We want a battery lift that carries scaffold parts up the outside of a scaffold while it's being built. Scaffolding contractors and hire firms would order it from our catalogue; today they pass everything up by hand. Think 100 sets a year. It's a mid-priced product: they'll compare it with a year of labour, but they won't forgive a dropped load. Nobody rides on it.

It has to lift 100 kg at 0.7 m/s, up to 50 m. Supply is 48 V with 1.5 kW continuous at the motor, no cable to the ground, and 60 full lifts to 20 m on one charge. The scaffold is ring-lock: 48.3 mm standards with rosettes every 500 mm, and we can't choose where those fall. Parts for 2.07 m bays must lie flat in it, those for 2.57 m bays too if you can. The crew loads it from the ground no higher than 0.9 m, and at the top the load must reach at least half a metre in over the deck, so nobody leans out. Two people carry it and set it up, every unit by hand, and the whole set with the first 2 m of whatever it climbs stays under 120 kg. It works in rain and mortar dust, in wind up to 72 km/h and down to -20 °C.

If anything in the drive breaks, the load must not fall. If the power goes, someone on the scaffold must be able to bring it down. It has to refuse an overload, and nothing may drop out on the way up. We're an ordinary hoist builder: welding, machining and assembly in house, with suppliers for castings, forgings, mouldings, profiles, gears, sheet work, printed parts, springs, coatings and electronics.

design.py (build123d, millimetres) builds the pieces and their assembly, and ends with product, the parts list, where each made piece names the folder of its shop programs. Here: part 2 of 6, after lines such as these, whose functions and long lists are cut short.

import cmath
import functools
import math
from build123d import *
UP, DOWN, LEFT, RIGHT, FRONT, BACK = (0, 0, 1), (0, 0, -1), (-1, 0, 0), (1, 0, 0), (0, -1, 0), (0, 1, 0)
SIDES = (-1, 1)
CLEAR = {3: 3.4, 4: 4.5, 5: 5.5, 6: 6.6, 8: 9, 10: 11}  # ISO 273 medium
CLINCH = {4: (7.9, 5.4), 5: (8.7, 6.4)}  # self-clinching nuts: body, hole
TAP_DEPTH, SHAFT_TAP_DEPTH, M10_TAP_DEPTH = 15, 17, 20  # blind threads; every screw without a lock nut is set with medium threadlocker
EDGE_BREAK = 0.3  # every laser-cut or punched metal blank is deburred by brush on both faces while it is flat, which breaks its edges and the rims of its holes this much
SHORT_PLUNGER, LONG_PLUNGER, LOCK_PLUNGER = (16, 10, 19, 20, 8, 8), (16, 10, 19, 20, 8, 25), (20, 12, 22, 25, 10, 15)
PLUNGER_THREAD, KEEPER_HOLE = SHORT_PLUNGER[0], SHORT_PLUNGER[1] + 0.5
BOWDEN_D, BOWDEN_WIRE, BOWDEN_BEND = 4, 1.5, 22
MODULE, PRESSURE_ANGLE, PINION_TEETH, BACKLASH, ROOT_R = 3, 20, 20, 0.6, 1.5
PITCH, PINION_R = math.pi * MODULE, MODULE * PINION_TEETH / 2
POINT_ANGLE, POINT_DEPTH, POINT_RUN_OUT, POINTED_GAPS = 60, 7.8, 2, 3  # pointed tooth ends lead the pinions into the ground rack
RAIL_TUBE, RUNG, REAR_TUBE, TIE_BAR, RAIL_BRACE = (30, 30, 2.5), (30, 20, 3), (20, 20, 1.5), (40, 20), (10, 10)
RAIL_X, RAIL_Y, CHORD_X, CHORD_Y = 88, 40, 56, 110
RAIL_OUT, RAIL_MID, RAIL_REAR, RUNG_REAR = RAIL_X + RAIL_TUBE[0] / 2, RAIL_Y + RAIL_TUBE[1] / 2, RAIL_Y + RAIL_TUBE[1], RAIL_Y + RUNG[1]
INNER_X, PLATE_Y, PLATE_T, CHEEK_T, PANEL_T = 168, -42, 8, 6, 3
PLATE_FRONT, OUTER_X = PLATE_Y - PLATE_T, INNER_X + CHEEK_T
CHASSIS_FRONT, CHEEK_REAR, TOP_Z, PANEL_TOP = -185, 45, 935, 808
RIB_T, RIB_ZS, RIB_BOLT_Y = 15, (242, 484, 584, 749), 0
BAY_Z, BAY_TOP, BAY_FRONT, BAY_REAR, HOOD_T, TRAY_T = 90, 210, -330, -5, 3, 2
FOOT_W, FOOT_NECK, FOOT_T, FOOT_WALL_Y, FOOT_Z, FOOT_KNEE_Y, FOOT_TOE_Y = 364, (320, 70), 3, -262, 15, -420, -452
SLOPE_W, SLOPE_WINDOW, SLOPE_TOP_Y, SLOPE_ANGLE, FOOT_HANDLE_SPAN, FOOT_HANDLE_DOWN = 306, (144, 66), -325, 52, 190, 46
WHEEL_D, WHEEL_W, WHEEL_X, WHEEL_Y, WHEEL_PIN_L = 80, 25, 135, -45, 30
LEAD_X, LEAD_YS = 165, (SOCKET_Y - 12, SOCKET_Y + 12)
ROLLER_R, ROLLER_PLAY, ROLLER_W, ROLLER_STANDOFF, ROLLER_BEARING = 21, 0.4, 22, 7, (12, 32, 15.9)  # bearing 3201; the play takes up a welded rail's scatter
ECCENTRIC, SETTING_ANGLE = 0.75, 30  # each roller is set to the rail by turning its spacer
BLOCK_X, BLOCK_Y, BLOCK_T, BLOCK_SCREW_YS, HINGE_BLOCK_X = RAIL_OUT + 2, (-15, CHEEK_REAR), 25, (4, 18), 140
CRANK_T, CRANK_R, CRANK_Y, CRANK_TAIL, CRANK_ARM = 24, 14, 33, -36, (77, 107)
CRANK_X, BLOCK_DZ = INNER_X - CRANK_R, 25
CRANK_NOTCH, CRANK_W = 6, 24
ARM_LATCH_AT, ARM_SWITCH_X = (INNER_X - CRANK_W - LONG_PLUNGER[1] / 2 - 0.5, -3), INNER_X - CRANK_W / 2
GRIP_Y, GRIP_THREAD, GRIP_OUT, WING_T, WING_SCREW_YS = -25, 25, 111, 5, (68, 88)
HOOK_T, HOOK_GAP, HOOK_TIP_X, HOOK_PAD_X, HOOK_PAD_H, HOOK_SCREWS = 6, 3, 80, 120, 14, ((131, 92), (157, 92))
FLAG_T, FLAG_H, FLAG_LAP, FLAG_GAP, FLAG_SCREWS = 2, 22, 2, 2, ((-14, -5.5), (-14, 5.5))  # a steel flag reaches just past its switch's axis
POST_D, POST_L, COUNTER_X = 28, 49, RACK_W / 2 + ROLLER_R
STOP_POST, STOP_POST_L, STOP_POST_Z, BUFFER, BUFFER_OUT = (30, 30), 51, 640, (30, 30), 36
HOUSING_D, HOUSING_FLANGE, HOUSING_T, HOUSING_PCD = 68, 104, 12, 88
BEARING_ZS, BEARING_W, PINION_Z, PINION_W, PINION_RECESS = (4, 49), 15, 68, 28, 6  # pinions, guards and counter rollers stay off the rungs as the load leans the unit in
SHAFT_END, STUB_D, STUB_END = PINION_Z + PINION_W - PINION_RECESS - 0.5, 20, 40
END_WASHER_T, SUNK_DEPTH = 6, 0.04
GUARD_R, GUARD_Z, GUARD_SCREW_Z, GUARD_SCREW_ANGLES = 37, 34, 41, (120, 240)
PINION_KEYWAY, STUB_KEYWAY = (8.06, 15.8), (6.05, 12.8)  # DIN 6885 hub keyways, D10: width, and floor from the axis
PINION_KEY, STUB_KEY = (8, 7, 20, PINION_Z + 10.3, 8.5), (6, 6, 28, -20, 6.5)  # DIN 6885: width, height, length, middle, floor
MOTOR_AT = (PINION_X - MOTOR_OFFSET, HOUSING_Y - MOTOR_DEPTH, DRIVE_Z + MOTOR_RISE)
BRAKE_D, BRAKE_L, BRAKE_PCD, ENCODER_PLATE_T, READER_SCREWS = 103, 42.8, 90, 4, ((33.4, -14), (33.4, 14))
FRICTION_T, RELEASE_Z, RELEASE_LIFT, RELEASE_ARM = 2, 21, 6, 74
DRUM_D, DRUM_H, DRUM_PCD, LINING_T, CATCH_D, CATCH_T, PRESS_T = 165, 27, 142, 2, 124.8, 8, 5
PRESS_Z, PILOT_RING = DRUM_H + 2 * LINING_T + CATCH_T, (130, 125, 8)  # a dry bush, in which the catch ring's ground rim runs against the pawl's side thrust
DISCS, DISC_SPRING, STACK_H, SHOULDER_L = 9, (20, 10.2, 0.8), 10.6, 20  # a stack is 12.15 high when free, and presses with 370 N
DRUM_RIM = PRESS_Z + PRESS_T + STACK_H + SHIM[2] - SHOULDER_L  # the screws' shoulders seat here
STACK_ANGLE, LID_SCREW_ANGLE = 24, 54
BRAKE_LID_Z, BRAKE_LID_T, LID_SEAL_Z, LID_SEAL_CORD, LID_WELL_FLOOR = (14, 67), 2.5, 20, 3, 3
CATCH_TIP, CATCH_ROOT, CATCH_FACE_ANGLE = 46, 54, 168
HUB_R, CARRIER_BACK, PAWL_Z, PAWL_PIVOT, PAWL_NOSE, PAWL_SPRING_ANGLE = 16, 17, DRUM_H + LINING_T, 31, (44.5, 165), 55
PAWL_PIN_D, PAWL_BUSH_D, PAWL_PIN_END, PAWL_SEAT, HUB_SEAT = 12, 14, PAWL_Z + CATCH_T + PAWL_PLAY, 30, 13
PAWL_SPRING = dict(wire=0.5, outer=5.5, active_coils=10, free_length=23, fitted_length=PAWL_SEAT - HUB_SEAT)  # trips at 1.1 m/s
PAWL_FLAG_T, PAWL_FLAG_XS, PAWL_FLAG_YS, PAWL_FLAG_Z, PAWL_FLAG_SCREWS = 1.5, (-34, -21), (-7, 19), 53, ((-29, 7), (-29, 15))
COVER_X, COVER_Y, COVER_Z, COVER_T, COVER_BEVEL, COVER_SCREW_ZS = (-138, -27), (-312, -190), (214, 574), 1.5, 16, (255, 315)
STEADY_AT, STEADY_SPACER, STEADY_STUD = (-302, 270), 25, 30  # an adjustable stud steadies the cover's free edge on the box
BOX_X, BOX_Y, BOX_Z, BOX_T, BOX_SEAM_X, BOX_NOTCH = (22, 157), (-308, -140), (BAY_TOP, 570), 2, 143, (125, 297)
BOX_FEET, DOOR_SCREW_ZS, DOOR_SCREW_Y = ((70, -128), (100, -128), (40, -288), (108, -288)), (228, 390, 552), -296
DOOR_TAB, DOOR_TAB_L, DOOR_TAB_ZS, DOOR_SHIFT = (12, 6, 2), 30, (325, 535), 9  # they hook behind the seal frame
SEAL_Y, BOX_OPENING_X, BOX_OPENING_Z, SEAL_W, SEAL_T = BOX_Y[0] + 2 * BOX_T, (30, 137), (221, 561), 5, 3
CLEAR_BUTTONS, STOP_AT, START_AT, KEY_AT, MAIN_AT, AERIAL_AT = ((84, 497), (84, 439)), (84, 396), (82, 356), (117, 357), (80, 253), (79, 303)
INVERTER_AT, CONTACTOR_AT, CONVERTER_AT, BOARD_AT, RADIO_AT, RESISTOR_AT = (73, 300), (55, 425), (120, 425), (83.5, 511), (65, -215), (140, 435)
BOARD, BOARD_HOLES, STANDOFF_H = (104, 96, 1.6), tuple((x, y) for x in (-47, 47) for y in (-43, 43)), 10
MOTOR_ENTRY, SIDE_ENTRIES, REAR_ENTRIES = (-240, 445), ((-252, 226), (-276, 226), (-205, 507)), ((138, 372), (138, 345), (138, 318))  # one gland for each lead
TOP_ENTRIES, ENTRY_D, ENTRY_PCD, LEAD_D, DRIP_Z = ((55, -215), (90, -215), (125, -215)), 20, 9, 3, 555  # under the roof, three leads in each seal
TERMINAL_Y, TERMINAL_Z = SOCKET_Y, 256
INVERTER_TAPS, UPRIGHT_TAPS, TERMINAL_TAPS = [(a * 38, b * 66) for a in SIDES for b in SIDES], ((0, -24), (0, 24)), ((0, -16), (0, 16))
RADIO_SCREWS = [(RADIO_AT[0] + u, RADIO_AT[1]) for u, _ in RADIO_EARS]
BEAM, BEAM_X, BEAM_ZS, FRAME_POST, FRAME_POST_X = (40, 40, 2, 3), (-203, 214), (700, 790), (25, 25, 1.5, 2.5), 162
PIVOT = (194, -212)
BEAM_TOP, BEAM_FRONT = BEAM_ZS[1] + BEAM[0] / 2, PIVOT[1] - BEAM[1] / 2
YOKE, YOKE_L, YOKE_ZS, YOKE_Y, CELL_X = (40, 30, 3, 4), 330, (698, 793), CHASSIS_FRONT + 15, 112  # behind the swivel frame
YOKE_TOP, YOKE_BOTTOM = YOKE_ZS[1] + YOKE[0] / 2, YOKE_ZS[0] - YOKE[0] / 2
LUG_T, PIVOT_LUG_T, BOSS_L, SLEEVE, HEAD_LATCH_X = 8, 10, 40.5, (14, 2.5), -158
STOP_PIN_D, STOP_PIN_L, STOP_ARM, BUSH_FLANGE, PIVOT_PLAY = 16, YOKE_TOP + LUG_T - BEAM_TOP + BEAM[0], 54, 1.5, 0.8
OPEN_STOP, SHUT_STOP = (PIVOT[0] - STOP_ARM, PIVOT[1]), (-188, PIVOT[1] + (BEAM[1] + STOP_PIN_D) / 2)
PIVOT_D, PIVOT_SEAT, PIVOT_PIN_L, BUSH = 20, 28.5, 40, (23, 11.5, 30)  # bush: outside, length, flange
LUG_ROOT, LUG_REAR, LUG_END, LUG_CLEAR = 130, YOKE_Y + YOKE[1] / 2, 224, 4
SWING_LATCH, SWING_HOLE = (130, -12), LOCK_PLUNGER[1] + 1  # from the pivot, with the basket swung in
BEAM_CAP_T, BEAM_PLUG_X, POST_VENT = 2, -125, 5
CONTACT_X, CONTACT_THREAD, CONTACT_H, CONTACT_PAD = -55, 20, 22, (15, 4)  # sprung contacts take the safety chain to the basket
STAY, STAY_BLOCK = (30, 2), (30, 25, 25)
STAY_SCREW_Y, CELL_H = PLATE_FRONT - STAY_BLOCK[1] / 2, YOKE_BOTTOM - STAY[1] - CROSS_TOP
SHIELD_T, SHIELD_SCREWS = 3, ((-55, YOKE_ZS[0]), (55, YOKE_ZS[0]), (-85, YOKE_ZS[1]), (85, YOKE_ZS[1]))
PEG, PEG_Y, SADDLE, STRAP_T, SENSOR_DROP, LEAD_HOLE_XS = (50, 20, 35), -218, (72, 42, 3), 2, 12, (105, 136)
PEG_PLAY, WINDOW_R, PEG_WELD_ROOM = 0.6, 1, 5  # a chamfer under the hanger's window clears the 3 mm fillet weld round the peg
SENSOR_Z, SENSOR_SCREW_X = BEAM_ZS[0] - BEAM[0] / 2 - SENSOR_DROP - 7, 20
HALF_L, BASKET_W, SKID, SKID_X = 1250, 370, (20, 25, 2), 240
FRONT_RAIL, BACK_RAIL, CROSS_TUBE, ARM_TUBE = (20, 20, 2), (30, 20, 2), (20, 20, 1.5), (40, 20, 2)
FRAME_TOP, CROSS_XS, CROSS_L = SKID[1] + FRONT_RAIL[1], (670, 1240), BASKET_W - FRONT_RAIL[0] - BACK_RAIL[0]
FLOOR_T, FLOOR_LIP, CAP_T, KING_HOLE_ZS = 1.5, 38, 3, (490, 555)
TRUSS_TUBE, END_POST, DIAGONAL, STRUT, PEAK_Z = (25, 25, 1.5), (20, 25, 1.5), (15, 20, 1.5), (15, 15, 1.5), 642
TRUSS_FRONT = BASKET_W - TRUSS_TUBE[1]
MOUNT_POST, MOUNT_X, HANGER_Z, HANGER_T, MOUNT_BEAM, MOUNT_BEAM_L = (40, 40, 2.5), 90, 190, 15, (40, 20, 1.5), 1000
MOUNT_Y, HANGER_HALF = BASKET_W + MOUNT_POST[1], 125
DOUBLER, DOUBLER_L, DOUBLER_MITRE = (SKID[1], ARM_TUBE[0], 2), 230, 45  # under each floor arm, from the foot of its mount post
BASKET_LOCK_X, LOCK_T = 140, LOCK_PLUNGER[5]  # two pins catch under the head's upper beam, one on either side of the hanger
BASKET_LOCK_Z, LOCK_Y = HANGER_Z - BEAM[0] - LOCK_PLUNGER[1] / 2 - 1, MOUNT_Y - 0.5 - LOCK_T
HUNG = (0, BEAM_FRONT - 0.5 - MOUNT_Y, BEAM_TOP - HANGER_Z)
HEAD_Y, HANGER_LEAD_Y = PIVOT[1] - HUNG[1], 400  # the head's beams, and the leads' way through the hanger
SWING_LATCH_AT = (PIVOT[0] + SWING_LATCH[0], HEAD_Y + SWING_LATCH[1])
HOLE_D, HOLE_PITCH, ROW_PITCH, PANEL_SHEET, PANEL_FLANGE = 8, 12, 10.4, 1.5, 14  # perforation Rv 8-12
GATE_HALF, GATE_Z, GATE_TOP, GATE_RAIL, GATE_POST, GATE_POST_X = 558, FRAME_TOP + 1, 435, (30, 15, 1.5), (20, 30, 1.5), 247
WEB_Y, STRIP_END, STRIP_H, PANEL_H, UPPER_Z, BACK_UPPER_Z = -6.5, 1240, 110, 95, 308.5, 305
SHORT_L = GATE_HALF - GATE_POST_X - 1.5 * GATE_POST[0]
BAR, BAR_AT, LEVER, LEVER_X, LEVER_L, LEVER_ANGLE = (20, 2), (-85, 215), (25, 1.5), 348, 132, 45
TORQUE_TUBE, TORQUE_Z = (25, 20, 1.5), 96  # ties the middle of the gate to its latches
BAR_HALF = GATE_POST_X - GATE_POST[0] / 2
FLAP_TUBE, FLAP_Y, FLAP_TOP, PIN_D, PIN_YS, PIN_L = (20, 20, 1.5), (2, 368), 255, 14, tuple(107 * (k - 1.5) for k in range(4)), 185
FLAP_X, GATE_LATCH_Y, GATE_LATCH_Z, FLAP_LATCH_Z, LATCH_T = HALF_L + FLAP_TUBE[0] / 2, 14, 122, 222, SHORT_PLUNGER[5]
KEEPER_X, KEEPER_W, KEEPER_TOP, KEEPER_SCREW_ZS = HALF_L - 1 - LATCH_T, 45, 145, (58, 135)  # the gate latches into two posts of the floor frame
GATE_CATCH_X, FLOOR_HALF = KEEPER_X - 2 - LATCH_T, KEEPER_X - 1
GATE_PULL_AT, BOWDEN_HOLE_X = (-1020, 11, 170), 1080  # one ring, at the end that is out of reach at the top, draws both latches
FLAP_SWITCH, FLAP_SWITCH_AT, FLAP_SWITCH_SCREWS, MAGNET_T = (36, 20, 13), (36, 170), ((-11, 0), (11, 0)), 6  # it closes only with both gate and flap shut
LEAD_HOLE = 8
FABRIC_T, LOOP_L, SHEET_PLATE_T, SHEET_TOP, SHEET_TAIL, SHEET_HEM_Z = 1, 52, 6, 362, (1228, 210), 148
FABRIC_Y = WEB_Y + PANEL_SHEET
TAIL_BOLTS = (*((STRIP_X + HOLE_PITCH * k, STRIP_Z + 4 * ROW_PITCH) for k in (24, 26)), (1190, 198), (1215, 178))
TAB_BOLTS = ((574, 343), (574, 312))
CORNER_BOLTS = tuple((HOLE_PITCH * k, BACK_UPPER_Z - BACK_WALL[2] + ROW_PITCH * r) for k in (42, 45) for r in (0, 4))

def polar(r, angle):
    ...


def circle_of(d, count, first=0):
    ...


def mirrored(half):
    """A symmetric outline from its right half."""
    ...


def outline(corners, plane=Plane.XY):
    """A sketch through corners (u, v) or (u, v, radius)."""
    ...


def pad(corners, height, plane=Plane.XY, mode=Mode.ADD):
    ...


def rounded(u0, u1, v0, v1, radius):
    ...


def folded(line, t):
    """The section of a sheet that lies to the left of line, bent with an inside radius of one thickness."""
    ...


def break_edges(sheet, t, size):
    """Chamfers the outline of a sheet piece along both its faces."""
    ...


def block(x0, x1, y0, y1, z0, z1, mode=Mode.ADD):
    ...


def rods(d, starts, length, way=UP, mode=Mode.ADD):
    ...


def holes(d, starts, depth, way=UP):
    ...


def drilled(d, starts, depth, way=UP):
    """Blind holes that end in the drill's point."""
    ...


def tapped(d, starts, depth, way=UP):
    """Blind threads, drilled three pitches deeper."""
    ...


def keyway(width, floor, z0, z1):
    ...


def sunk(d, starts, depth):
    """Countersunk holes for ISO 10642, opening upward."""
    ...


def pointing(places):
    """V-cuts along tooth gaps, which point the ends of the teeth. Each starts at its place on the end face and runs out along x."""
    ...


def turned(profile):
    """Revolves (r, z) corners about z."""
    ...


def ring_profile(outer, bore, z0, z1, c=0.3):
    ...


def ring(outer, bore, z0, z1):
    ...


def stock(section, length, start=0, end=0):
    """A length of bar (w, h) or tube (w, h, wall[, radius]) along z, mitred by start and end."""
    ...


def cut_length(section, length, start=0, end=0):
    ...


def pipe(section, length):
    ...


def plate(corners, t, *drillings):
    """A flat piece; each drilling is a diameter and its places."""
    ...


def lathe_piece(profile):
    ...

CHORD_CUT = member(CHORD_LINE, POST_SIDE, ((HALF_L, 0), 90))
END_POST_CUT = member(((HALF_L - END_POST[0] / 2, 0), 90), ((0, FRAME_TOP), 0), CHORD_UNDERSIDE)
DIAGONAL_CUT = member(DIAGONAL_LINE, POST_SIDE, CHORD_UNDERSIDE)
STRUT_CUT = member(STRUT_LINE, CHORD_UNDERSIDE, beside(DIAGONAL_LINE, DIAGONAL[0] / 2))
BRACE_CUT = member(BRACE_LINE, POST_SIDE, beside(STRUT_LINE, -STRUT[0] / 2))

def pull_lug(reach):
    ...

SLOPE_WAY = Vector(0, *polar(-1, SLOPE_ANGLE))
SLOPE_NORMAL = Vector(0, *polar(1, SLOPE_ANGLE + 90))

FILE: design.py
SLOPE_L = (BAY_Z - FOOT_Z + FOOT_T * -SLOPE_NORMAL.Z) / -SLOPE_WAY.Z
FOOT_HANDLE_AT = Vector(0, SLOPE_TOP_Y, BAY_Z) + SLOPE_WAY * FOOT_HANDLE_DOWN


def make_foot_slope():
    end = Vector(0, SLOPE_TOP_Y, BAY_Z) + SLOPE_WAY * SLOPE_L
    with BuildPart() as slope:
        pad(folded([(SLOPE_TOP_Y + 25, BAY_Z), (SLOPE_TOP_Y, BAY_Z), (end.Y, end.Z)], FOOT_T), SLOPE_W, Plane.YZ.offset(-SLOPE_W / 2))
        pad(rounded(-SLOPE_WINDOW[0] / 2, SLOPE_WINDOW[0] / 2, -SLOPE_WINDOW[1], SLOPE_WINDOW[1], 4), -FOOT_T, Plane(end, x_dir=RIGHT, z_dir=SLOPE_NORMAL), Mode.SUBTRACT)
        holes(CLEAR[6], [tuple(FOOT_HANDLE_AT + Vector(s * FOOT_HANDLE_SPAN / 2, 0, 0)) for s in SIDES], FOOT_T, tuple(-SLOPE_NORMAL))
    return slope.part


def make_wheel_bracket():
    top = BAY_Z - WHEEL_D / 2
    return plate([(-32, top), (-14, -14, 8), (14, -14, 8), (32, top)], RIB_T, (8, [(0, 0)]))


# ---------------------------------------------------------------- roller groups

def bolted_block(x0):
    block(x0, INNER_X, *BLOCK_Y, -BLOCK_T / 2, BLOCK_T / 2)
    tapped(8, [(INNER_X, y, 0) for y in BLOCK_SCREW_YS], 16, LEFT)


def make_roller_block():
    with BuildPart() as piece:
        bolted_block(BLOCK_X)
        tapped(8, [(BLOCK_X, RAIL_Y - ROLLER_R, 0)], TAP_DEPTH, RIGHT)
        tapped(8, [(RAIL_OUT + ROLLER_R, CHEEK_REAR, 0)], TAP_DEPTH, FRONT)
        holes(10.05, [(CRANK_X, CRANK_Y, -BLOCK_T / 2)], BLOCK_T)
        holes(PLUNGER_THREAD, [(*ARM_LATCH_AT, -BLOCK_T / 2)], BLOCK_T)
    return piece.part


def make_hinge_block():
    with BuildPart() as piece:
        bolted_block(HINGE_BLOCK_X)
        holes(8, [(CRANK_X, CRANK_Y, -BLOCK_T / 2)], BLOCK_T)
    return piece.part


def make_roller_arm():
    """Swings out about its pin so that the unit comes off the rail to the front. The grip screw holds its tail to the cheek, a plunger drops in behind it, and a switch watches it."""
    inner = INNER_X - CRANK_W
    edge = [(inner, CRANK_TAIL, 3), (INNER_X, CRANK_TAIL, 2), (INNER_X, CRANK_ARM[1], 6), (BLOCK_X, CRANK_ARM[1], 3), (BLOCK_X, CRANK_ARM[0], 3), (inner, CRANK_ARM[0], 7)]
    with BuildPart() as arm:
        pad(edge, CRANK_T, Plane.XY.offset(-CRANK_T / 2))
        pad([(HOOK_PAD_X, CRANK_ARM[0]), (INNER_X, CRANK_ARM[0]), edge[2], (HOOK_PAD_X, CRANK_ARM[1])], HOOK_PAD_H, Plane.XY.offset(CRANK_T / 2))
        holes(10.05, [(CRANK_X, CRANK_Y, -CRANK_T / 2)], CRANK_T)
        tapped(8, [(x, y, CRANK_T / 2 + HOOK_PAD_H) for x, y in HOOK_SCREWS], 16, DOWN)
        tapped(4, [(inner, y, z) for y, z in FLAG_SCREWS], 10, RIGHT)
        holes(10, [(inner, GRIP_Y, 0)], CRANK_W, RIGHT)
        tapped(8, [(BLOCK_X, RAIL_REAR + ROLLER_R, 0)], TAP_DEPTH, RIGHT)
        tapped(6, [(INNER_X, y, 0) for y in WING_SCREW_YS], 13, LEFT)
    return arm.part


def make_wing():
    return plate([(58, -58, 3), (72, -58, 5), (122, -18, 8), (122, 18, 8), (72, 58, 5), (58, 58, 3)], WING_T, (CLEAR[6], [(y, 0) for y in WING_SCREW_YS]))


def make_retaining_hook():
    """Stays behind the rail if a roller breaks. It is loaded in its own plane: 160 MPa at three times the roller's 1040 N."""
    face, (near, far) = RAIL_REAR + HOOK_GAP, CRANK_ARM
    edge = [(HOOK_TIP_X, face, 2), (RAIL_OUT + 3, face, 4), (RAIL_OUT + 9, near, 4), (INNER_X - 1, near, 3), (INNER_X - 1, far, 6), (HOOK_PAD_X - 5, far, 20), (HOOK_TIP_X, face + 12, 5)]
    return plate(edge, HOOK_T, (CLEAR[8], HOOK_SCREWS))


def make_arm_flag():
    inner = INNER_X - CRANK_W
    with BuildPart() as flag:  # the arm switch sees this steel, not the aluminium; it slides off the switch within 4 degrees of opening
        pad(folded([(ARM_SWITCH_X + FLAG_LAP, CRANK_TAIL), (inner, CRANK_TAIL), (inner, FLAG_SCREWS[0][0] + 5)], FLAG_T), FLAG_H, Plane.XY.offset(-FLAG_H / 2))
        holes(CLEAR[4], [(inner, y, z) for y, z in FLAG_SCREWS], FLAG_T, LEFT)
    return flag.part


BEARING_TOP, TYRE_R, TYRE_LIP_R = ROLLER_STANDOFF + ROLLER_BEARING[2], ROLLER_R - ROLLER_PLAY, ROLLER_BEARING[1] / 2 - 0.35
TYRE_Z, TYRE_SEAT = [ROLLER_STANDOFF + (ROLLER_BEARING[2] + s * ROLLER_W) / 2 for s in SIDES], (ROLLER_BEARING[1] - 0.08, ROLLER_STANDOFF, BEARING_TOP)
TYRE_PROFILE = [(14.5, TYRE_Z[0]), (TYRE_R - 1, TYRE_Z[0]), (TYRE_R, TYRE_Z[0] + 1), (TYRE_R, TYRE_Z[1] - 1), (TYRE_R - 1, TYRE_Z[1]),
                (TYRE_LIP_R + 0.6, TYRE_Z[1]), (TYRE_LIP_R, BEARING_TOP + 0.6), (TYRE_LIP_R, ROLLER_STANDOFF), (14.5, ROLLER_STANDOFF)]
ROLLER_SPACER_PROFILE = [(0, 0), (10.2, 0), (10.5, 0.3), (10.5, ROLLER_STANDOFF - 2), (8.5, ROLLER_STANDOFF), (5.99, ROLLER_STANDOFF),
                         (5.99, BEARING_TOP - 0.6), (5.6, BEARING_TOP - 0.2), (0, BEARING_TOP - 0.2)]
POST_PROFILE = ring_profile(POST_D, 0, 0, POST_L, 0.5)


def make_roller_tyre():
    with BuildPart() as tyre:  # the bearing snaps in behind the lip
        turned(TYRE_PROFILE)
        holes(TYRE_SEAT[0], [(0, 0, ROLLER_STANDOFF)], ROLLER_BEARING[2])
    return tyre.part


def make_roller_spacer():
    with BuildPart() as spacer:
        turned(ROLLER_SPACER_PROFILE)
        holes(8.2, [(0, -ECCENTRIC)], BEARING_TOP)
        drilled(2.5, [(0, 10.5, 2.2)], 4, FRONT)  # for a pin spanner
    return spacer.part


def make_roller_post():
    with BuildPart() as post:
        turned(POST_PROFILE)
        tapped(10, [(0, 0, 0)], M10_TAP_DEPTH)
        tapped(8, [(0, 0, POST_L)], TAP_DEPTH, DOWN)
    return post.part


def make_stop_post():
    with BuildPart() as post:  # its buffer meets the end stop
        stock(STOP_POST, STOP_POST_L)
        tapped(10, [(0, 0, 0)], M10_TAP_DEPTH)
        tapped(8, [(0, -STOP_POST[1] / 2, BUFFER_OUT)], SHAFT_TAP_DEPTH, BACK)
    return post.part


# ---------------------------------------------------------------- pinion cartridge: two 6205 bearings, 25 x 52 x 15

SEAT_END = BEARING_ZS[1] + BEARING_W
HOUSING_PROFILE = [(26.5, 0), (HOUSING_FLANGE / 2 - 0.5, 0), (HOUSING_FLANGE / 2, 0.5), (HOUSING_FLANGE / 2, HOUSING_T), (HOUSING_D / 2 - 0.03, HOUSING_T),
                   (HOUSING_D / 2 - 0.03, SEAT_END + 2), (HOUSING_D / 2 - 1, SEAT_END + 3), (23, SEAT_END + 3), (23, SEAT_END), (26, SEAT_END), (26, 0.8)]
SHAFT_PROFILE = [(0, -STUB_END), (STUB_D / 2 - 1, -STUB_END), (STUB_D / 2 - 0.015, 1 - STUB_END), (STUB_D / 2 - 0.015, 0), (16, 0), (16, BEARING_ZS[0]), (12.505, BEARING_ZS[0]),
                 (12.505, SEAT_END), (12.485, SEAT_END + 1), (12.485, SHAFT_END - 1), (11.5, SHAFT_END), (0, SHAFT_END)]
INNER_SPACER_PROFILE = ring_profile(32, 25.2, BEARING_ZS[0] + BEARING_W, BEARING_ZS[1])
OUTER_SPACER_PROFILE = ring_profile(51.8, 46, BEARING_ZS[0] + BEARING_W, BEARING_ZS[1])
PINION_RING_PROFILE = ring_profile(32, 25.2, SEAT_END, PINION_Z)
PINION_PROFILE = [(12.5, 0), (PINION_R + MODULE, 0), (PINION_R + MODULE, PINION_W), (18, PINION_W), (18, PINION_W - PINION_RECESS), (12.5, PINION_W - PINION_RECESS)]
END_WASHER_PROFILE = [(4.5, 0), (17.5, 0), (17.5, END_WASHER_T - 0.5), (17, END_WASHER_T), (9, END_WASHER_T), (4.5, END_WASHER_T - 4.5)]


def make_bearing_housing():
    with BuildPart() as housing:
        turned(HOUSING_PROFILE)
        holes(CLEAR[8], circle_of(HOUSING_PCD, 4, 45), HOUSING_T)
        for angle in GUARD_SCREW_ANGLES:
            holes(4, [(*polar(HOUSING_D / 2, angle), GUARD_SCREW_Z)], 9, (*polar(-1, angle), 0))
    return housing.part


def make_pinion_guard():
    bore, floor, rim = HOUSING_D / 2 + 0.25, PINION_Z + PINION_W + 0.8, GUARD_R + 0.3
    with BuildPart() as guard:  # a cup over the pinion, open only toward the rack
        turned([(bore + 0.6, GUARD_Z), (rim, GUARD_Z), (rim, floor + 1.5, 1), (0, floor + 1.5), (0, floor), (bore, floor), (bore, GUARD_Z + 1)])
        block(PINION_R - MODULE - 2, rim, -rim, rim, PINION_Z + 5, floor + 2, Mode.SUBTRACT)
        for angle in GUARD_SCREW_ANGLES:
            for d, depth in ((CLEAR[4], 4), (9, rim - GUARD_R)):
                holes(d, [(*polar(rim, angle), GUARD_SCREW_Z)], depth, (*polar(-1, angle), 0))
    return guard.part


def make_pinion_shaft():
    with BuildPart() as shaft:
        turned(SHAFT_PROFILE)
        for w, h, length, middle, floor in (PINION_KEY, STUB_KEY):
            with BuildSketch(Plane((floor, 0, middle), x_dir=UP, z_dir=RIGHT)):
                SlotOverall(length, w)
            extrude(amount=h, mode=Mode.SUBTRACT)
        tapped(8, [(0, 0, -STUB_END)], SHAFT_TAP_DEPTH)
        tapped(8, [(0, 0, SHAFT_END)], SHAFT_TAP_DEPTH, DOWN)
    return shaft.part


def make_inner_spacer():
    return lathe_piece(INNER_SPACER_PROFILE)


def make_outer_spacer():
    return lathe_piece(OUTER_SPACER_PROFILE)


def make_pinion_ring():
    return lathe_piece(PINION_RING_PROFILE)


def make_pinion():
    base, root, tip = PINION_R * math.cos(math.radians(PRESSURE_ANGLE)), PINION_R - 1.25 * MODULE, PINION_R + MODULE
    involute = lambda r: math.sqrt((r / base) ** 2 - 1) - math.acos(base / r)
    half = lambda r: math.degrees((PITCH / 2 - BACKLASH) / (2 * PINION_R) + involute(PINION_R) - involute(r))
    radii, step = [base + (tip - base) * k / 5 for k in range(6)], 360 / PINION_TEETH
    with BuildPart() as pinion:
        with BuildSketch() as teeth:
            with BuildLine():
                for a in (step * k for k in range(PINION_TEETH)):
                    for s in SIDES:
                        Line(polar(root, a + s * half(base)), polar(base, a + s * half(base)))
                        Spline(*[polar(r, a + s * half(r)) for r in radii])
                    ThreePointArc(polar(tip, a - half(tip)), polar(tip, a), polar(tip, a + half(tip)))
                    ThreePointArc(polar(root, a + half(base)), polar(root, a + step / 2), polar(root, a + step - half(base)))
            make_face()
            fillet([v for v in teeth.vertices() if math.hypot(v.X, v.Y) < root + 0.01], ROOT_R)
        extrude(amount=PINION_W)
        holes(25, [(0, 0)], PINION_W)
        holes(36, [(0, 0, PINION_W)], PINION_RECESS, DOWN)
        keyway(*PINION_KEYWAY, 0, PINION_W)
        pointing([Rot(0, 0, step * (k + 0.5)) * Pos(root + POINT_RUN_OUT, 0, PINION_W) for k in range(PINION_TEETH)])
    return pinion.part


def make_end_washer():
    return lathe_piece(END_WASHER_PROFILE)


def make_encoder_plate():
    with BuildPart() as disc:
        ring(BRAKE_D + 1, 24, 0, ENCODER_PLATE_T)
        pad([(BRAKE_D / 2 - 6, -18), (RELEASE_ARM + 8, -7, 5), (RELEASE_ARM + 8, 7, 5), (BRAKE_D / 2 - 6, 18)], ENCODER_PLATE_T)  # the release cable's sheath bears on this ear
        holes(6, [(RELEASE_ARM, 0)], ENCODER_PLATE_T)
        holes(CLEAR[5], circle_of(BRAKE_PCD, 3, 90), ENCODER_PLATE_T)
        holes(3, READER_SCREWS, ENCODER_PLATE_T)
    return disc.part


# ---------------------------------------------------------------- overspeed brake
# In a fall the pawl flies out into the catch ring, which slips between its linings and in its bush at 150 N m, three times the load, and stops the unit.
# The pawl takes its flag 10 mm aside, and the trip switch cuts the drive. Raising the unit on recall lets the pawl spring back, wherever the ring stands.

DRUM_PROFILE = [(20, -BEARING_ZS[0]), (25.4, -BEARING_ZS[0]), (25.97, -3), (25.97, 0), (DRUM_D / 2 - 0.5, 0), (DRUM_D / 2, 0.5), (DRUM_D / 2, DRUM_RIM - 2), (DRUM_D / 2 - 1, DRUM_RIM),
                (PILOT_RING[0] / 2, DRUM_RIM), (PILOT_RING[0] / 2, DRUM_H), (50, DRUM_H), (50, 14), (20, 14)]
STACKS, BRAKE_LID_SCREWS = circle_of(DRUM_PCD, 6, STACK_ANGLE), circle_of(DRUM_PCD, 3, LID_SCREW_ANGLE)
CARRIER_PROFILE = [(STUB_D / 2, 0), (HUB_R, 0), (HUB_R, CARRIER_BACK), (41, CARRIER_BACK), (41, PAWL_Z), (HUB_R, PAWL_Z), (HUB_R, STUB_END + 0.5), (STUB_D / 2, STUB_END + 0.5)]
PAWL_PIN_PROFILE = [(0, CARRIER_BACK - 2), (8, CARRIER_BACK - 2), (8, CARRIER_BACK), (PAWL_PIN_D / 2 + 0.02, CARRIER_BACK), (PAWL_PIN_D / 2 + 0.02, PAWL_Z - 1),
                    (PAWL_PIN_D / 2 - 0.03, PAWL_Z - 0.2), (PAWL_PIN_D / 2 - 0.03, PAWL_PIN_END - 0.4), (PAWL_PIN_D / 2 - 0.4, PAWL_PIN_END), (0, PAWL_PIN_END)]

SPRING_WAY, SPRING_Z, SPRING_SEAT_D = (*polar(1, PAWL_SPRING_ANGLE), 0), PAWL_Z + CATCH_T / 2, PAWL_SPRING["outer"] + 0.3
NOSE = Vector(*polar(*PAWL_NOSE)) - Vector(0, PAWL_PIVOT)
PAWL_SWING = math.degrees(math.asin((CATCH_ROOT**2 - PAWL_PIVOT**2 - NOSE.length**2) / (2 * PAWL_PIVOT * NOSE.length)) - math.asin(NOSE.Y / NOSE.length))


def make_brake_drum():
    with BuildPart() as drum:
        turned(DRUM_PROFILE)
        holes(8, circle_of(HOUSING_PCD, 4, 45), DRUM_H)
        tapped(8, [(x, y, DRUM_RIM) for x, y in STACKS], TAP_DEPTH, DOWN)
    return drum.part


def make_brake_lining():
    with BuildPart() as lining:
        ring(CATCH_D, 2 * CATCH_ROOT + 2, 0, LINING_T)
    return lining.part


def make_catch_ring():
    with BuildPart() as catch:
        with BuildSketch():
            Circle(CATCH_D / 2)
            with BuildLine():
                for a in range(CATCH_FACE_ANGLE, CATCH_FACE_ANGLE + 360, 60):
                    Polyline(polar(CATCH_ROOT, a), polar(CATCH_TIP, a), polar(CATCH_TIP + 0.5, a + 12), polar(CATCH_ROOT, a + 32))
                    ThreePointArc(polar(CATCH_ROOT, a + 32), polar(CATCH_ROOT, a + 46), polar(CATCH_ROOT, a + 60))
            make_face(mode=Mode.SUBTRACT)
        extrude(amount=CATCH_T)
    return catch.part


def make_pressure_ring():
    with BuildPart() as press:
        ring(DRUM_PCD + DISC_SPRING[0], 2 * CATCH_TIP + 8, 0, PRESS_T)
        for d, spots in ((10.3, STACKS), (4, BRAKE_LID_SCREWS)):
            holes(d, spots, PRESS_T)
    return press.part


def make_brake_lid():
    (low, top), t, seat = BRAKE_LID_Z, BRAKE_LID_T, PRESS_Z + PRESS_T
    bore, groove, half = DRUM_D / 2 + 0.25, DRUM_D / 2 + 0.78 * LID_SEAL_CORD, 0.64 * LID_SEAL_CORD
    with BuildPart() as lid:  # keeps rain and mortar off the pawl and the linings
        turned([(bore + 1, low), (groove + t, low), (groove + t, LID_SEAL_Z + 5), (bore + t, LID_SEAL_Z + 9), (bore + t, top, 3), (0, top), (0, top - t), (bore, top - t),
                (bore, LID_SEAL_Z + half), (groove, LID_SEAL_Z + half), (groove, LID_SEAL_Z - half), (bore, LID_SEAL_Z - half), (bore, low + 2)])
        rods(13, [(x, y, seat) for x, y in BRAKE_LID_SCREWS], top - seat)
        holes(9, [(x, y, top) for x, y in BRAKE_LID_SCREWS], top - seat - LID_WELL_FLOOR, DOWN)
        holes(CLEAR[4], [(x, y, seat) for x, y in BRAKE_LID_SCREWS], LID_WELL_FLOOR)
        holes(12.4, [(0, 0, top)], t, DOWN)
    return lid.part


def make_pawl_carrier():
    with BuildPart() as carrier:
        turned(CARRIER_PROFILE)
        keyway(*STUB_KEYWAY, 0, STUB_END + 0.5)
        holes(PAWL_PIN_D, [(0, PAWL_PIVOT, CARRIER_BACK)], PAWL_Z - CARRIER_BACK)
        holes(SPRING_SEAT_D, [(*polar(HUB_SEAT, PAWL_SPRING_ANGLE), SPRING_Z)], HUB_R - HUB_SEAT, SPRING_WAY)
    return carrier.part


def make_pawl():
    flat = lambda r, angle, aside: tuple(a + b for a, b in zip(polar(r, angle), polar(aside, angle + 90)))
    tail, heel = PAWL_SEAT - 3, 150
    edge = [flat(tail, PAWL_SPRING_ANGLE, 6), flat(tail, PAWL_SPRING_ANGLE, -6), (*flat(tail + 10, PAWL_SPRING_ANGLE, -6), 3), (*polar(44, 88), 8), polar(*PAWL_NOSE),
            (*polar(30, 178), 3), flat(HUB_R, heel, 5), flat(HUB_R, heel, -5), (*polar(21, 90), 6)]
    with BuildPart() as pawl:
        pad(edge, CATCH_T)
        holes(PAWL_BUSH_D, [(0, PAWL_PIVOT)], CATCH_T)
        holes(3, PAWL_FLAG_SCREWS, CATCH_T)
        holes(SPRING_SEAT_D, [(*polar(tail, PAWL_SPRING_ANGLE), CATCH_T / 2)], 3, SPRING_WAY)
    return pawl.part


def make_pawl_flag():
    (foot, riser), (y0, y1), seat, top = PAWL_FLAG_XS, PAWL_FLAG_YS, PAWL_Z + CATCH_T, PAWL_FLAG_Z - PAWL_FLAG_T
    with BuildPart() as flag:  # reaches over the shaft's end, where the trip switch sees it at every angle
        pad(folded([(foot, seat), (riser, seat), (riser, top), (FLAG_LAP, top)], PAWL_FLAG_T), y1 - y0, Plane.XZ.offset(-y1))
        pad([(foot, y1), (foot, y1 - 4), (foot + 3, y1)], PAWL_FLAG_T, Plane.XY.offset(seat), Mode.SUBTRACT)
        holes(CLEAR[3], [(x, y, seat) for x, y in PAWL_FLAG_SCREWS], PAWL_FLAG_T)
    return flag.part


def make_pawl_pin():
    with BuildPart() as pin:  # pressed through the carrier up to its head
        turned(PAWL_PIN_PROFILE)
        tapped(6, [(0, 0, PAWL_PIN_END)], 11, DOWN)
    return pin.part


def make_pawl_spring():
    return pipe((PAWL_SPRING["outer"], PAWL_SPRING["wire"]), PAWL_SPRING["fitted_length"])


# ---------------------------------------------------------------- cover and control box

def make_drive_cover():
    (x0, x1), (y0, y1), (z0, z1) = COVER_X, COVER_Y, COVER_Z
    with BuildPart() as cover:
        pad(folded([(x0, y1), (x0, y0 + COVER_BEVEL), (x0 + COVER_BEVEL, y0), (x1, y0), (x1, y0 + 18)], COVER_T), z1 - z0, Plane.XY.offset(z0))
        holes(CLEAR[5], [(x0, MOTOR_AT[1], z) for z in COVER_SCREW_ZS], COVER_T, RIGHT)
        holes(CLEAR[5], [(x1, *STEADY_AT)], COVER_T, LEFT)
    return cover.part


UNIT_SCREWS = [(x + u, z + v) for (x, z), taps in ((INVERTER_AT, INVERTER_TAPS), (CONTACTOR_AT, UPRIGHT_TAPS), (CONVERTER_AT, UPRIGHT_TAPS)) for u, v in taps]


def make_box_back():
    (x0, x1), (y0, y1), (z0, z1) = BOX_X, BOX_Y, BOX_Z
    with BuildPart() as back:
        pad(folded([(x1 - BOX_T, y1), (x0, y1), (x0, y0 + 2 * BOX_T)], BOX_T), z1 - z0 - 2 * BOX_T, Plane.XY.offset(z0 + BOX_T))
        nx, nz = BOX_NOTCH[0] - BOX_T, BOX_NOTCH[1] + BOX_T
        pad([(nx - 2 * BOX_T, z0), (x1, z0), (x1, nz), (nx, nz), (nx, z0 + 2 * BOX_T)], BOX_T, Plane.XZ.offset(-y1), Mode.SUBTRACT)
        for d, spots in ((16.2, [MOTOR_ENTRY]), (12.2, SIDE_ENTRIES)):
            holes(d, [(x0, y, z) for y, z in spots], BOX_T, RIGHT)
        holes(CLINCH[4][1], [(x0, DOOR_SCREW_Y, z) for z in DOOR_SCREW_ZS], BOX_T, RIGHT)
        for d, spots in ((12.2, REAR_ENTRIES), (CLEAR[4], UNIT_SCREWS), (4.2, [(BOARD_AT[0] + u, BOARD_AT[1] + v) for u, v in BOARD_HOLES])):
            holes(d, [(x, y1, z) for x, z in spots], BOX_T, FRONT)
    return back.part


def make_box_side():
    low = BOX_NOTCH[1] + BOX_T
    with BuildPart() as side:
        pad(folded([(BOX_SEAM_X + 0.5, BOX_Y[0]), (BOX_X[1], BOX_Y[0]), (BOX_X[1], BOX_Y[1])], BOX_T), BOX_Z[1] - BOX_T - low, Plane.XY.offset(low))
    return side.part


def make_box_top():
    return plate(rounded(*BOX_X, BOX_Y[0] + BOX_T, BOX_Y[1], 3), BOX_T, (ENTRY_D, TOP_ENTRIES))


def make_box_floor():
    (nx, nz), y0, y1 = BOX_NOTCH, BOX_Y[0] + BOX_T, BOX_FEET[0][1] + 10
    with BuildPart() as floor:
        pad(folded([(BOX_X[0], BAY_TOP), (nx, BAY_TOP), (nx, nz), (BOX_X[1], nz)], BOX_T), y1 - y0, Plane.XZ.offset(-y1))
        holes(CLEAR[5], [(x, y, BAY_TOP) for x, y in BOX_FEET], BOX_T)
        holes(4, [(x, y, BAY_TOP) for x, y in RADIO_SCREWS], BOX_T)
        holes(10.5, [(nx, y, TERMINAL_Z) for y in LEAD_YS], BOX_T, LEFT)
        holes(CLEAR[4], [(nx, TERMINAL_Y, TERMINAL_Z + v) for _, v in TERMINAL_TAPS], BOX_T, LEFT)
    return floor.part


def make_box_door():
    x0, y0, z0 = BOX_X[0] - BOX_T, BOX_Y[0], BOX_Z[0] + 4
    with BuildPart() as door:
        pad(folded([(x0, DOOR_SCREW_Y + 9), (x0, y0), (BOX_SEAM_X, y0)], BOX_T), BOX_Z[1] - z0, Plane.XY.offset(z0))
        block(BOX_NOTCH[0], BOX_SEAM_X, y0, y0 + BOX_T, z0, BOX_NOTCH[1], Mode.SUBTRACT)
        holes(CLEAR[4], [(x0, DOOR_SCREW_Y, z) for z in DOOR_SCREW_ZS], BOX_T, RIGHT)
        for d, spots in ((22.3, [*CLEAR_BUTTONS, STOP_AT, MAIN_AT]), (16.2, [START_AT, KEY_AT]), (6.5, [AERIAL_AT])):  # IEC 60947-5-1 panel holes, SMA
            holes(d, [(x, y0, z) for x, z in spots], BOX_T, BACK)
    return door.part


def box_opening(margin):
    """The opening behind the door, so much wider all round."""
    (x0, x1), (z0, z1), r = BOX_OPENING_X, BOX_OPENING_Z, 2 + margin
    nx, nz = BOX_NOTCH[0] - 8 + margin, BOX_NOTCH[1] + 8 - margin
    return [(x0 - margin, z0 - margin, r), (nx, z0 - margin, r), (nx, nz, 8 - margin), (x1 + margin, nz, r), (x1 + margin, z1 + margin, r), (x0 - margin, z1 + margin, r)]


def make_seal_frame():
    (x0, x1), (z0, z1), (nx, nz), t = BOX_X, BOX_Z, BOX_NOTCH, BOX_T
    with BuildPart() as frame:  # seam-welded inside the box's mouth
        pad([(x0 + t, z0 + t), (nx - t, z0 + t, t), (nx - t, nz + t, 2 * t), (x1 - t, nz + t), (x1 - t, z1 - t), (x0 + t, z1 - t)], t)
        pad(box_opening(0), t, mode=Mode.SUBTRACT)
    return frame.part


def make_door_gasket():
    with BuildPart() as gasket:  # as it is when free; the door squeezes it by a third
        pad(box_opening(SEAL_W + 0.5), SEAL_T)
        pad(box_opening(0.5), SEAL_T, mode=Mode.SUBTRACT)
    return gasket.part


def make_door_tab():
    w, h, t = DOOR_TAB
    return plate([(0, 0), (w, 0), (w, t), (t, t), (t, h), (0, h)], DOOR_TAB_L)


def make_controller_board():
    w, h, t = BOARD
    return plate(rounded(-w / 2, w / 2, -h / 2, h / 2, 3), t, (3.2, BOARD_HOLES))


# ---------------------------------------------------------------- head

def yoke_tube(screw_x, outside):
    with BuildPart() as tube:
        stock(YOKE, YOKE_L)
        for side, d in ((outside, SLEEVE[0] + 0.2), (-outside, 20)):  # the wide hole vents the post in the zinc bath
            holes(d, [(side * YOKE[0] / 2, 0, YOKE_L / 2 + s * CELL_X) for s in SIDES], YOKE[2], (-side, 0, 0))
        holes(6, [(0, YOKE[1] / 2, YOKE_L / 2 + s * screw_x) for s in SIDES], YOKE[2], FRONT)
    return tube.part


def make_lower_yoke():
    return yoke_tube(SHIELD_SCREWS[1][0], -1)


def make_upper_yoke():
    return yoke_tube(SHIELD_SCREWS[3][0], 1)


def make_yoke_post():
    return cut_length(FRAME_POST, YOKE_ZS[1] - YOKE_ZS[0] - YOKE[0])


def make_yoke_sleeve():
    return pipe(SLEEVE, YOKE_TOP - YOKE_BOTTOM)  # the screw clamps through it


def make_stay():
    w, t = STAY  # four of these take the basket's moment, so that the load cells feel weight only
    return plate(rounded(-w / 2, w / 2, CHASSIS_FRONT, PLATE_FRONT - 1, 3), t, (CLEAR[8], [(0, YOKE_Y), (0, STAY_SCREW_Y)]))


def make_shield():
    half = [(48, 620, 6), (78, 678), (127, 745, 8), (112, 806, 5), (62, 806, 5), (18, 715, 8)]
    return plate(mirrored(half), SHIELD_T, (CLEAR[4], [*SHIELD_SCREWS, *((s * SENSOR_SCREW_X, SENSOR_Z) for s in SIDES)]))


def make_pivot_lug():
    """With the basket swung out, the pin in the upper beam meets its horn, and the swing latch drops into its tail"""
    horn, keeper = PIVOT[0] + STOP_PIN_D / 2, (PIVOT[0] - SWING_LATCH[1], PIVOT[1] + SWING_LATCH[0])
    relief, half = STOP_PIN_D / 2 + LUG_CLEAR, LUG_END - keeper[0]
    throat = (OPEN_STOP[0] + relief, OPEN_STOP[1] + relief)
    edge = [(LUG_ROOT, LUG_REAR, 3), (keeper[0] - half - 6, LUG_REAR, 15), (keeper[0] - half, keeper[1] + half, 14), (LUG_END, keeper[1] + half, 14), (LUG_END, -271, 8), (horn, -271, 2), (horn, -254, 3),
            (throat[0], -228, 15), (*throat, relief), (LUG_ROOT, throat[1], 3)]
    return plate(edge, PIVOT_LUG_T, (BUSH[0], [PIVOT]), (SWING_HOLE, [keeper]))


def make_lower_lug():
    edge = [(LUG_ROOT, LUG_REAR, 3), (190, LUG_REAR, 15), (BEAM_X[1], -190, 30), (BEAM_X[1], BEAM_FRONT, 20), (160, BEAM_FRONT, 10), (LUG_ROOT, -201, 10)]
    return plate([(x, -y, r) for x, y, r in edge], PIVOT_LUG_T, (BUSH[0], [(PIVOT[0], -PIVOT[1])]))


def make_latch_lug():
    return plate(rounded(-202, -130, -230, -155, 6), LUG_T, (STOP_PIN_D + 0.2, [SHUT_STOP]), (PLUNGER_THREAD, [(HEAD_LATCH_X, PIVOT[1])]))


def make_stop_pin():
    with BuildPart() as pin:
        rods(STOP_PIN_D, [(0, 0)], STOP_PIN_L)
    return pin.part


def swivel_beam(inside, *vents):
    stock(BEAM, BEAM_X[1] - BEAM_X[0])
    holes(30, [(-BEAM[0] / 2, 0, PIVOT[0] - BEAM_X[0])], BEAM[0], RIGHT)
    holes(5, [(rise, BEAM[1] / 2, x - BEAM_X[0]) for x, rise in vents], BEAM[2], FRONT)  # galvanising vents
    holes(7, [(inside * BEAM[0] / 2, 0, k * FRAME_POST_X - POST_VENT - BEAM_X[0]) for k in (-1, 0, 1)], BEAM[2], (-inside, 0, 0))  # vents of the posts


def make_lower_beam():
    with BuildPart() as beam:
        swivel_beam(1, (-172, -12), (188, -12))
        holes(14, [(-2, BEAM[1] / 2, BEAM_PLUG_X - BEAM_X[0])], BEAM[2], FRONT)  # drain
        for s, x in (*zip(SIDES, LEAD_HOLE_XS), (1, BEAM_PLUG_X)):
            holes(12, [(s * BEAM[0] / 2, 0, x - BEAM_X[0])], BEAM[2], (-s, 0, 0))
    return beam.part


def make_upper_beam():
    with BuildPart() as beam:
        swivel_beam(-1, (-172, 12), (-172, -9), (188, 12))
        holes(STOP_PIN_D + 0.2, [(BEAM[0] / 2, 0, OPEN_STOP[0] - BEAM_X[0])], BEAM[0], LEFT)
        holes(KEEPER_HOLE + 0.5, [(BEAM[0] / 2, 0, HEAD_LATCH_X - BEAM_X[0])], BEAM[2], LEFT)
        holes(12, [(BEAM[0] / 2, 0, CONTACT_X - BEAM_X[0])], BEAM[2], LEFT)
    return beam.part


def make_beam_cap():
    half = BEAM[0] / 2 - 0.5
    return plate(rounded(-half, half, -half, half, BEAM[3]), BEAM_CAP_T, (9, [(-12, 0)]))  # the hole drains the zinc


def make_frame_post():
    return cut_length(FRAME_POST, BEAM_ZS[1] - BEAM_ZS[0] - BEAM[0])


BOSS_PROFILE = ring_profile(29.8, 0, 0, BOSS_L)
PIVOT_PIN_PROFILE = ring_profile(PIVOT_D - 0.04, 0, 0, PIVOT_PIN_L, 0.6)


def make_pivot_boss():
    with BuildPart() as boss:
        turned(BOSS_PROFILE)
        holes(PIVOT_D, [(0, 0, BOSS_L)], PIVOT_SEAT, DOWN)
        holes(8, [(0, 0)], BOSS_L - PIVOT_SEAT)
    return boss.part


def make_pivot_pin():
    with BuildPart() as pin:  # goes through the lug's bush and seats in the boss; its screw takes no shear
        turned(PIVOT_PIN_PROFILE)
        sunk(8, [(0, 0, PIVOT_PIN_L)], PIVOT_PIN_L)
    return pin.part


def make_basket_peg():
    w, d, h = PEG
    return plate(mirrored([(w / 2, 0), (w / 2, h - 12, 6), (w / 2 - 5, h, 4)]), d)


def make_saddle_plate():
    w, h, t = SADDLE
    return plate(mirrored([(w / 2 - 5, -h / 2, 4), (w / 2, 0, 10), (w / 2 - 5, h / 2 - 2, 4)]), t)


def make_sensor_strap():
    line = [(-62, 0), (-44, 0), (-32, STRAP_T - SENSOR_DROP), (32, STRAP_T - SENSOR_DROP), (44, 0), (62, 0)]
    with BuildPart() as strap:
        pad(folded(line[::-1], STRAP_T), 30, Plane.XZ.offset(-15))
        holes(CLEAR[4], [(s * SENSOR_SCREW_X, 0, -SENSOR_DROP) for s in SIDES], STRAP_T)
    return strap.part


# ---------------------------------------------------------------- basket

def make_skid():
    return cut_length(SKID, BASKET_W)


def make_front_rail():
    return cut_length(FRONT_RAIL, 2 * HALF_L)


def make_back_rail():
    with BuildPart() as rail:  # the flap switches' leads run inside it
        stock(BACK_RAIL, 2 * HALF_L)
        holes(LEAD_HOLE, [(BACK_RAIL[0] / 2, 0, HALF_L + s * CONTACT_X) for s in SIDES], BACK_RAIL[2], LEFT)
    return rail.part


def make_cross_tube():
    return cut_length(CROSS_TUBE, CROSS_L)


def make_floor_arm():
    return cut_length(ARM_TUBE, CROSS_L)


def make_arm_doubler():
    return cut_length(DOUBLER, DOUBLER_L, end=DOUBLER_MITRE)


def make_floor(edge_break=EDGE_BREAK):
    with BuildPart() as floor:
        pad(folded([(0, FLOOR_LIP), (0, 0), (TRUSS_FRONT - 0.5, 0)], FLOOR_T), 2 * FLOOR_HALF, Plane.YZ.offset(-FLOOR_HALF))
        break_edges(floor, FLOOR_T, edge_break)
    return floor.part


def make_king_post():
    with BuildPart() as post:
        stock(TRUSS_TUBE, PEAK_Z - FRAME_TOP)
        holes(5.5, [(0, -TRUSS_TUBE[1] / 2, z - FRAME_TOP) for z in KING_HOLE_ZS], TRUSS_TUBE[2], BACK)
    return post.part


def make_post_cap():
    return plate(rounded(-13, 13, -13, 13, 2), CAP_T)


def make_chord():
    return cut_length(TRUSS_TUBE, *CHORD_CUT[2:])


def make_end_post():
    return cut_length(END_POST, *END_POST_CUT[2:])


def make_diagonal():
    return cut_length(DIAGONAL, *DIAGONAL_CUT[2:])


def make_strut():
    return cut_length(STRUT, *STRUT_CUT[2:])


def make_truss_brace():
    return cut_length(STRUT, *BRACE_CUT[2:])


def make_mount_post():
    return cut_length(MOUNT_POST, HANGER_Z)


def make_mount_beam():
    return cut_length(MOUNT_BEAM, MOUNT_BEAM_L)


def make_hanger():
    half, y, room, (w, d) = HANGER_HALF, PEG_Y - HUNG[1], PEG_WELD_ROOM, (size / 2 + PEG_PLAY for size in PEG[:2])
    with BuildPart() as hanger:  # lies on the head's upper beam, with its window over the peg
        pad([(-half, BASKET_W), (half, BASKET_W), (half, y + 27, 10), (-half, y + 27, 10)], HANGER_T)
        pad(rounded(-w, w, y - d, y + d, WINDOW_R), HANGER_T, mode=Mode.SUBTRACT)
        extrude(outline(rounded(-w - room, w + room, y - d - room, y + d + room, WINDOW_R + room)), amount=room, dir=UP, taper=45, mode=Mode.SUBTRACT)
        holes(CONTACT_THREAD, [(CONTACT_X, HEAD_Y)], HANGER_T)
        holes(9, [(CONTACT_X, HANGER_LEAD_Y)], HANGER_T)
    return hanger.part


def make_latch_arm():
    (x, y), root, back = SWING_LATCH_AT, MOUNT_X - MOUNT_POST[0] / 2, BASKET_W + MOUNT_BEAM[1]  # lies on the hanger and along the mount beam
    return plate([(root, back), (x + 18, back), (x + 18, y + 17, 14), (root, y + 17, 8)], LOCK_T, (LOCK_PLUNGER[0], [SWING_LATCH_AT]))


def make_lock_plate():
    root, tip, top = MOUNT_X + MOUNT_POST[0] / 2, BASKET_LOCK_X + 17, HANGER_Z - BASKET_LOCK_Z
    return plate([(root, -35), (tip, -16, 8), (tip, 16, 8), (HANGER_HALF, top), (root, top)], LOCK_T, (LOCK_PLUNGER[0], [(BASKET_LOCK_X, 0)]))


def make_gate_keeper():
    with BuildPart() as keeper:
        pad([(0, FRAME_TOP), (KEEPER_W, FRAME_TOP), (2 * GATE_LATCH_Y, KEEPER_TOP, 8), (0, KEEPER_TOP)], LATCH_T)
        holes(KEEPER_HOLE + 0.5, [(GATE_LATCH_Y, GATE_LATCH_Z)], LATCH_T)
        tapped(5, [(0, z, LATCH_T / 2) for z in KEEPER_SCREW_ZS], 10, RIGHT)
    return keeper.part


def make_flap_guide():
    return plate(rounded(FLOOR_HALF, FLAP_X + 6, GATE_Z, KEEPER_TOP, 3), CAP_T, (CLEAR[5], [(KEEPER_X + LATCH_T / 2, z) for z in KEEPER_SCREW_ZS]))


def make_flap_catch():
    return plate(rounded(HALF_L - END_POST[0], FLAP_X + 18, -16, 16, 5), LATCH_T, (PLUNGER_THREAD, [(FLAP_X, 0)]))


def perforation(length, height):
    """Rows of staggered holes about the middle: height, first place and count."""
    rows, reach = int((height / 2 - 13) // ROW_PITCH), length / 2 - 9
    counts = {r: 2 * int(reach // HOLE_PITCH) + 1 if r % 2 == 0 else 2 * int(reach / HOLE_PITCH + 0.5) for r in range(-rows, rows + 1)}
    return [(r * ROW_PITCH, -(count - 1) * HOLE_PITCH / 2, count) for r, count in counts.items()]


def perforated(length, height, flanged=True):
    t, web = PANEL_SHEET, height / 2 - (3 * PANEL_SHEET if flanged else 0)
    spots = [(first + k * HOLE_PITCH, y, 0) for y, first, count in perforation(length, height) for k in range(count)]
    with BuildPart() as panel:  # brushed after punching; its broken edges and rims are drawn square
        extrude(Face(Wire.make_rect(length, 2 * web), [Wire.make_circle(HOLE_D / 2, Plane(spot)) for spot in spots]), amount=t, dir=DOWN, clean=False)
        if flanged:
            lips = [[(web, -t), (height / 2, -t), (height / 2, PANEL_FLANGE - t)], [(-height / 2, PANEL_FLANGE - t), (-height / 2, -t), (-web, -t)]]
            extrude([face for lip in lips for face in outline(folded(lip, t), Plane.YZ.offset(-length / 2)).faces()], amount=length, dir=RIGHT)
    return panel.part


PANELS = {"side strip": (STRIP_END - GATE_HALF, STRIP_H), "back panel": (2 * GATE_HALF, STRIP_H), "gate panel": (2 * BAR_HALF, PANEL_H), "short panel": (SHORT_L, PANEL_H),
          "flap panel": (FLAP_Y[1] - FLAP_Y[0] - 2 * FLAP_TUBE[0], FLAP_TOP - GATE_Z - 2 * FLAP_TUBE[0])}


def make_side_strip():
    return perforated(*PANELS["side strip"])


def make_back_panel():
    return perforated(*PANELS["back panel"])


def make_gate_panel():
    return perforated(*PANELS["gate panel"])


def make_short_panel():
    return perforated(*PANELS["short panel"])


def make_flap_panel():
    return perforated(*PANELS["flap panel"], flanged=False)


def make_gate_rail():
    return cut_length(GATE_RAIL, 2 * GATE_HALF)


def make_gate_post():
    return cut_length(GATE_POST, GATE_TOP - GATE_Z - 2 * GATE_RAIL[1])


def make_torque_tube():
    with BuildPart() as tube:  # the right latch's cable runs inside it
        stock(TORQUE_TUBE, GATE_CATCH_X - GATE_HALF)
        holes(18, [(0, TORQUE_TUBE[1] / 2, BOWDEN_HOLE_X - GATE_HALF)], TORQUE_TUBE[2], FRONT)
    return tube.part


def make_tube_foot():
    with BuildPart() as foot:  # also keeps the load off the cable that passes through it
        stock((GATE_POST[0], TORQUE_TUBE[1]), FABRIC_Y + TORQUE_TUBE[0])
        holes(BOWDEN_D + 0.5, [(-GATE_POST[0] / 2, 0, FABRIC_Y + TORQUE_TUBE[0] / 2)], GATE_POST[0], RIGHT)
    return foot.part


def make_gate_pull_lug():
    return pull_lug(GATE_PULL_AT[2] - TORQUE_Z - TORQUE_TUBE[1] / 2)


def make_divider():
    return cut_length(RAIL_BRACE, PANEL_H - 4 * PANEL_SHEET)


def make_hinge_strap():
    return plate(rounded(-18, 18, -STRIP_H / 2, STRIP_H / 2, 3), CAP_T)


def make_gate_bar():
    return pipe(BAR, 2 * BAR_HALF)


def make_bar_arm():
    return plate([(-17, -17, 12), (-BAR_AT[0] - 10, -17, 3), (-BAR_AT[0] - 10, 17, 3), (-17, 17, 12)], SHEET_PLATE_T, (BAR[0] + 0.3, [(0, 0)]))

def make_lever():
    with BuildPart() as lever:
        ring(LEVER[0], LEVER[0] - 2 * LEVER[1], -LEVER[0], LEVER_L)
        split(bisect_by=Plane((0, 0, 0), z_dir=(-math.tan(math.radians(LEVER_ANGLE)), 0, 1)), keep=Keep.TOP)
    return lever.part


def make_gate_catch():
    (y, z), (h, w, _), low, back = FLAP_SWITCH_AT, FLAP_SWITCH, GATE_LATCH_Z - 37, GATE_LATCH_Y + 16  # its ear carries the flap switch's magnet
    edge = [(FABRIC_Y, low, 3), (back, low, 3), (back, z - h, 8), (y + w / 2, z - h / 2, 8), (y + w / 2, z + h / 2, 3), (y - w / 2, z + h / 2, 3), (FABRIC_Y, GATE_LATCH_Z + 32, 3)]
    return plate(edge, LATCH_T, (PLUNGER_THREAD, [(GATE_LATCH_Y, GATE_LATCH_Z)]), (CLEAR[4], [(y, z + u) for u, _ in FLAP_SWITCH_SCREWS]))


def make_switch_pad():
    (y, z), (h, w, _) = FLAP_SWITCH_AT, FLAP_SWITCH
    return plate(rounded(FLAP_Y[0] + FLAP_TUBE[0], y + w / 2, z - h / 2, z + h / 2, 1), SHEET_PLATE_T, (4, [(y, z + u) for u, _ in FLAP_SWITCH_SCREWS]))


def make_sheet_tab():
    return plate([(GATE_HALF, 298), (590, 298, 4), (590, 357, 4), (GATE_HALF, 357)], SHEET_PLATE_T, (6, TAB_BOLTS))


def make_tail_plate():
    return plate(rounded(1177, SHEET_TAIL[0] - 2, 132, 208, 4), SHEET_PLATE_T, (6, TAIL_BOLTS))


def make_corner_plate():
    return plate(rounded(492, GATE_HALF, 295, 355, 4), SHEET_PLATE_T, (6, CORNER_BOLTS))
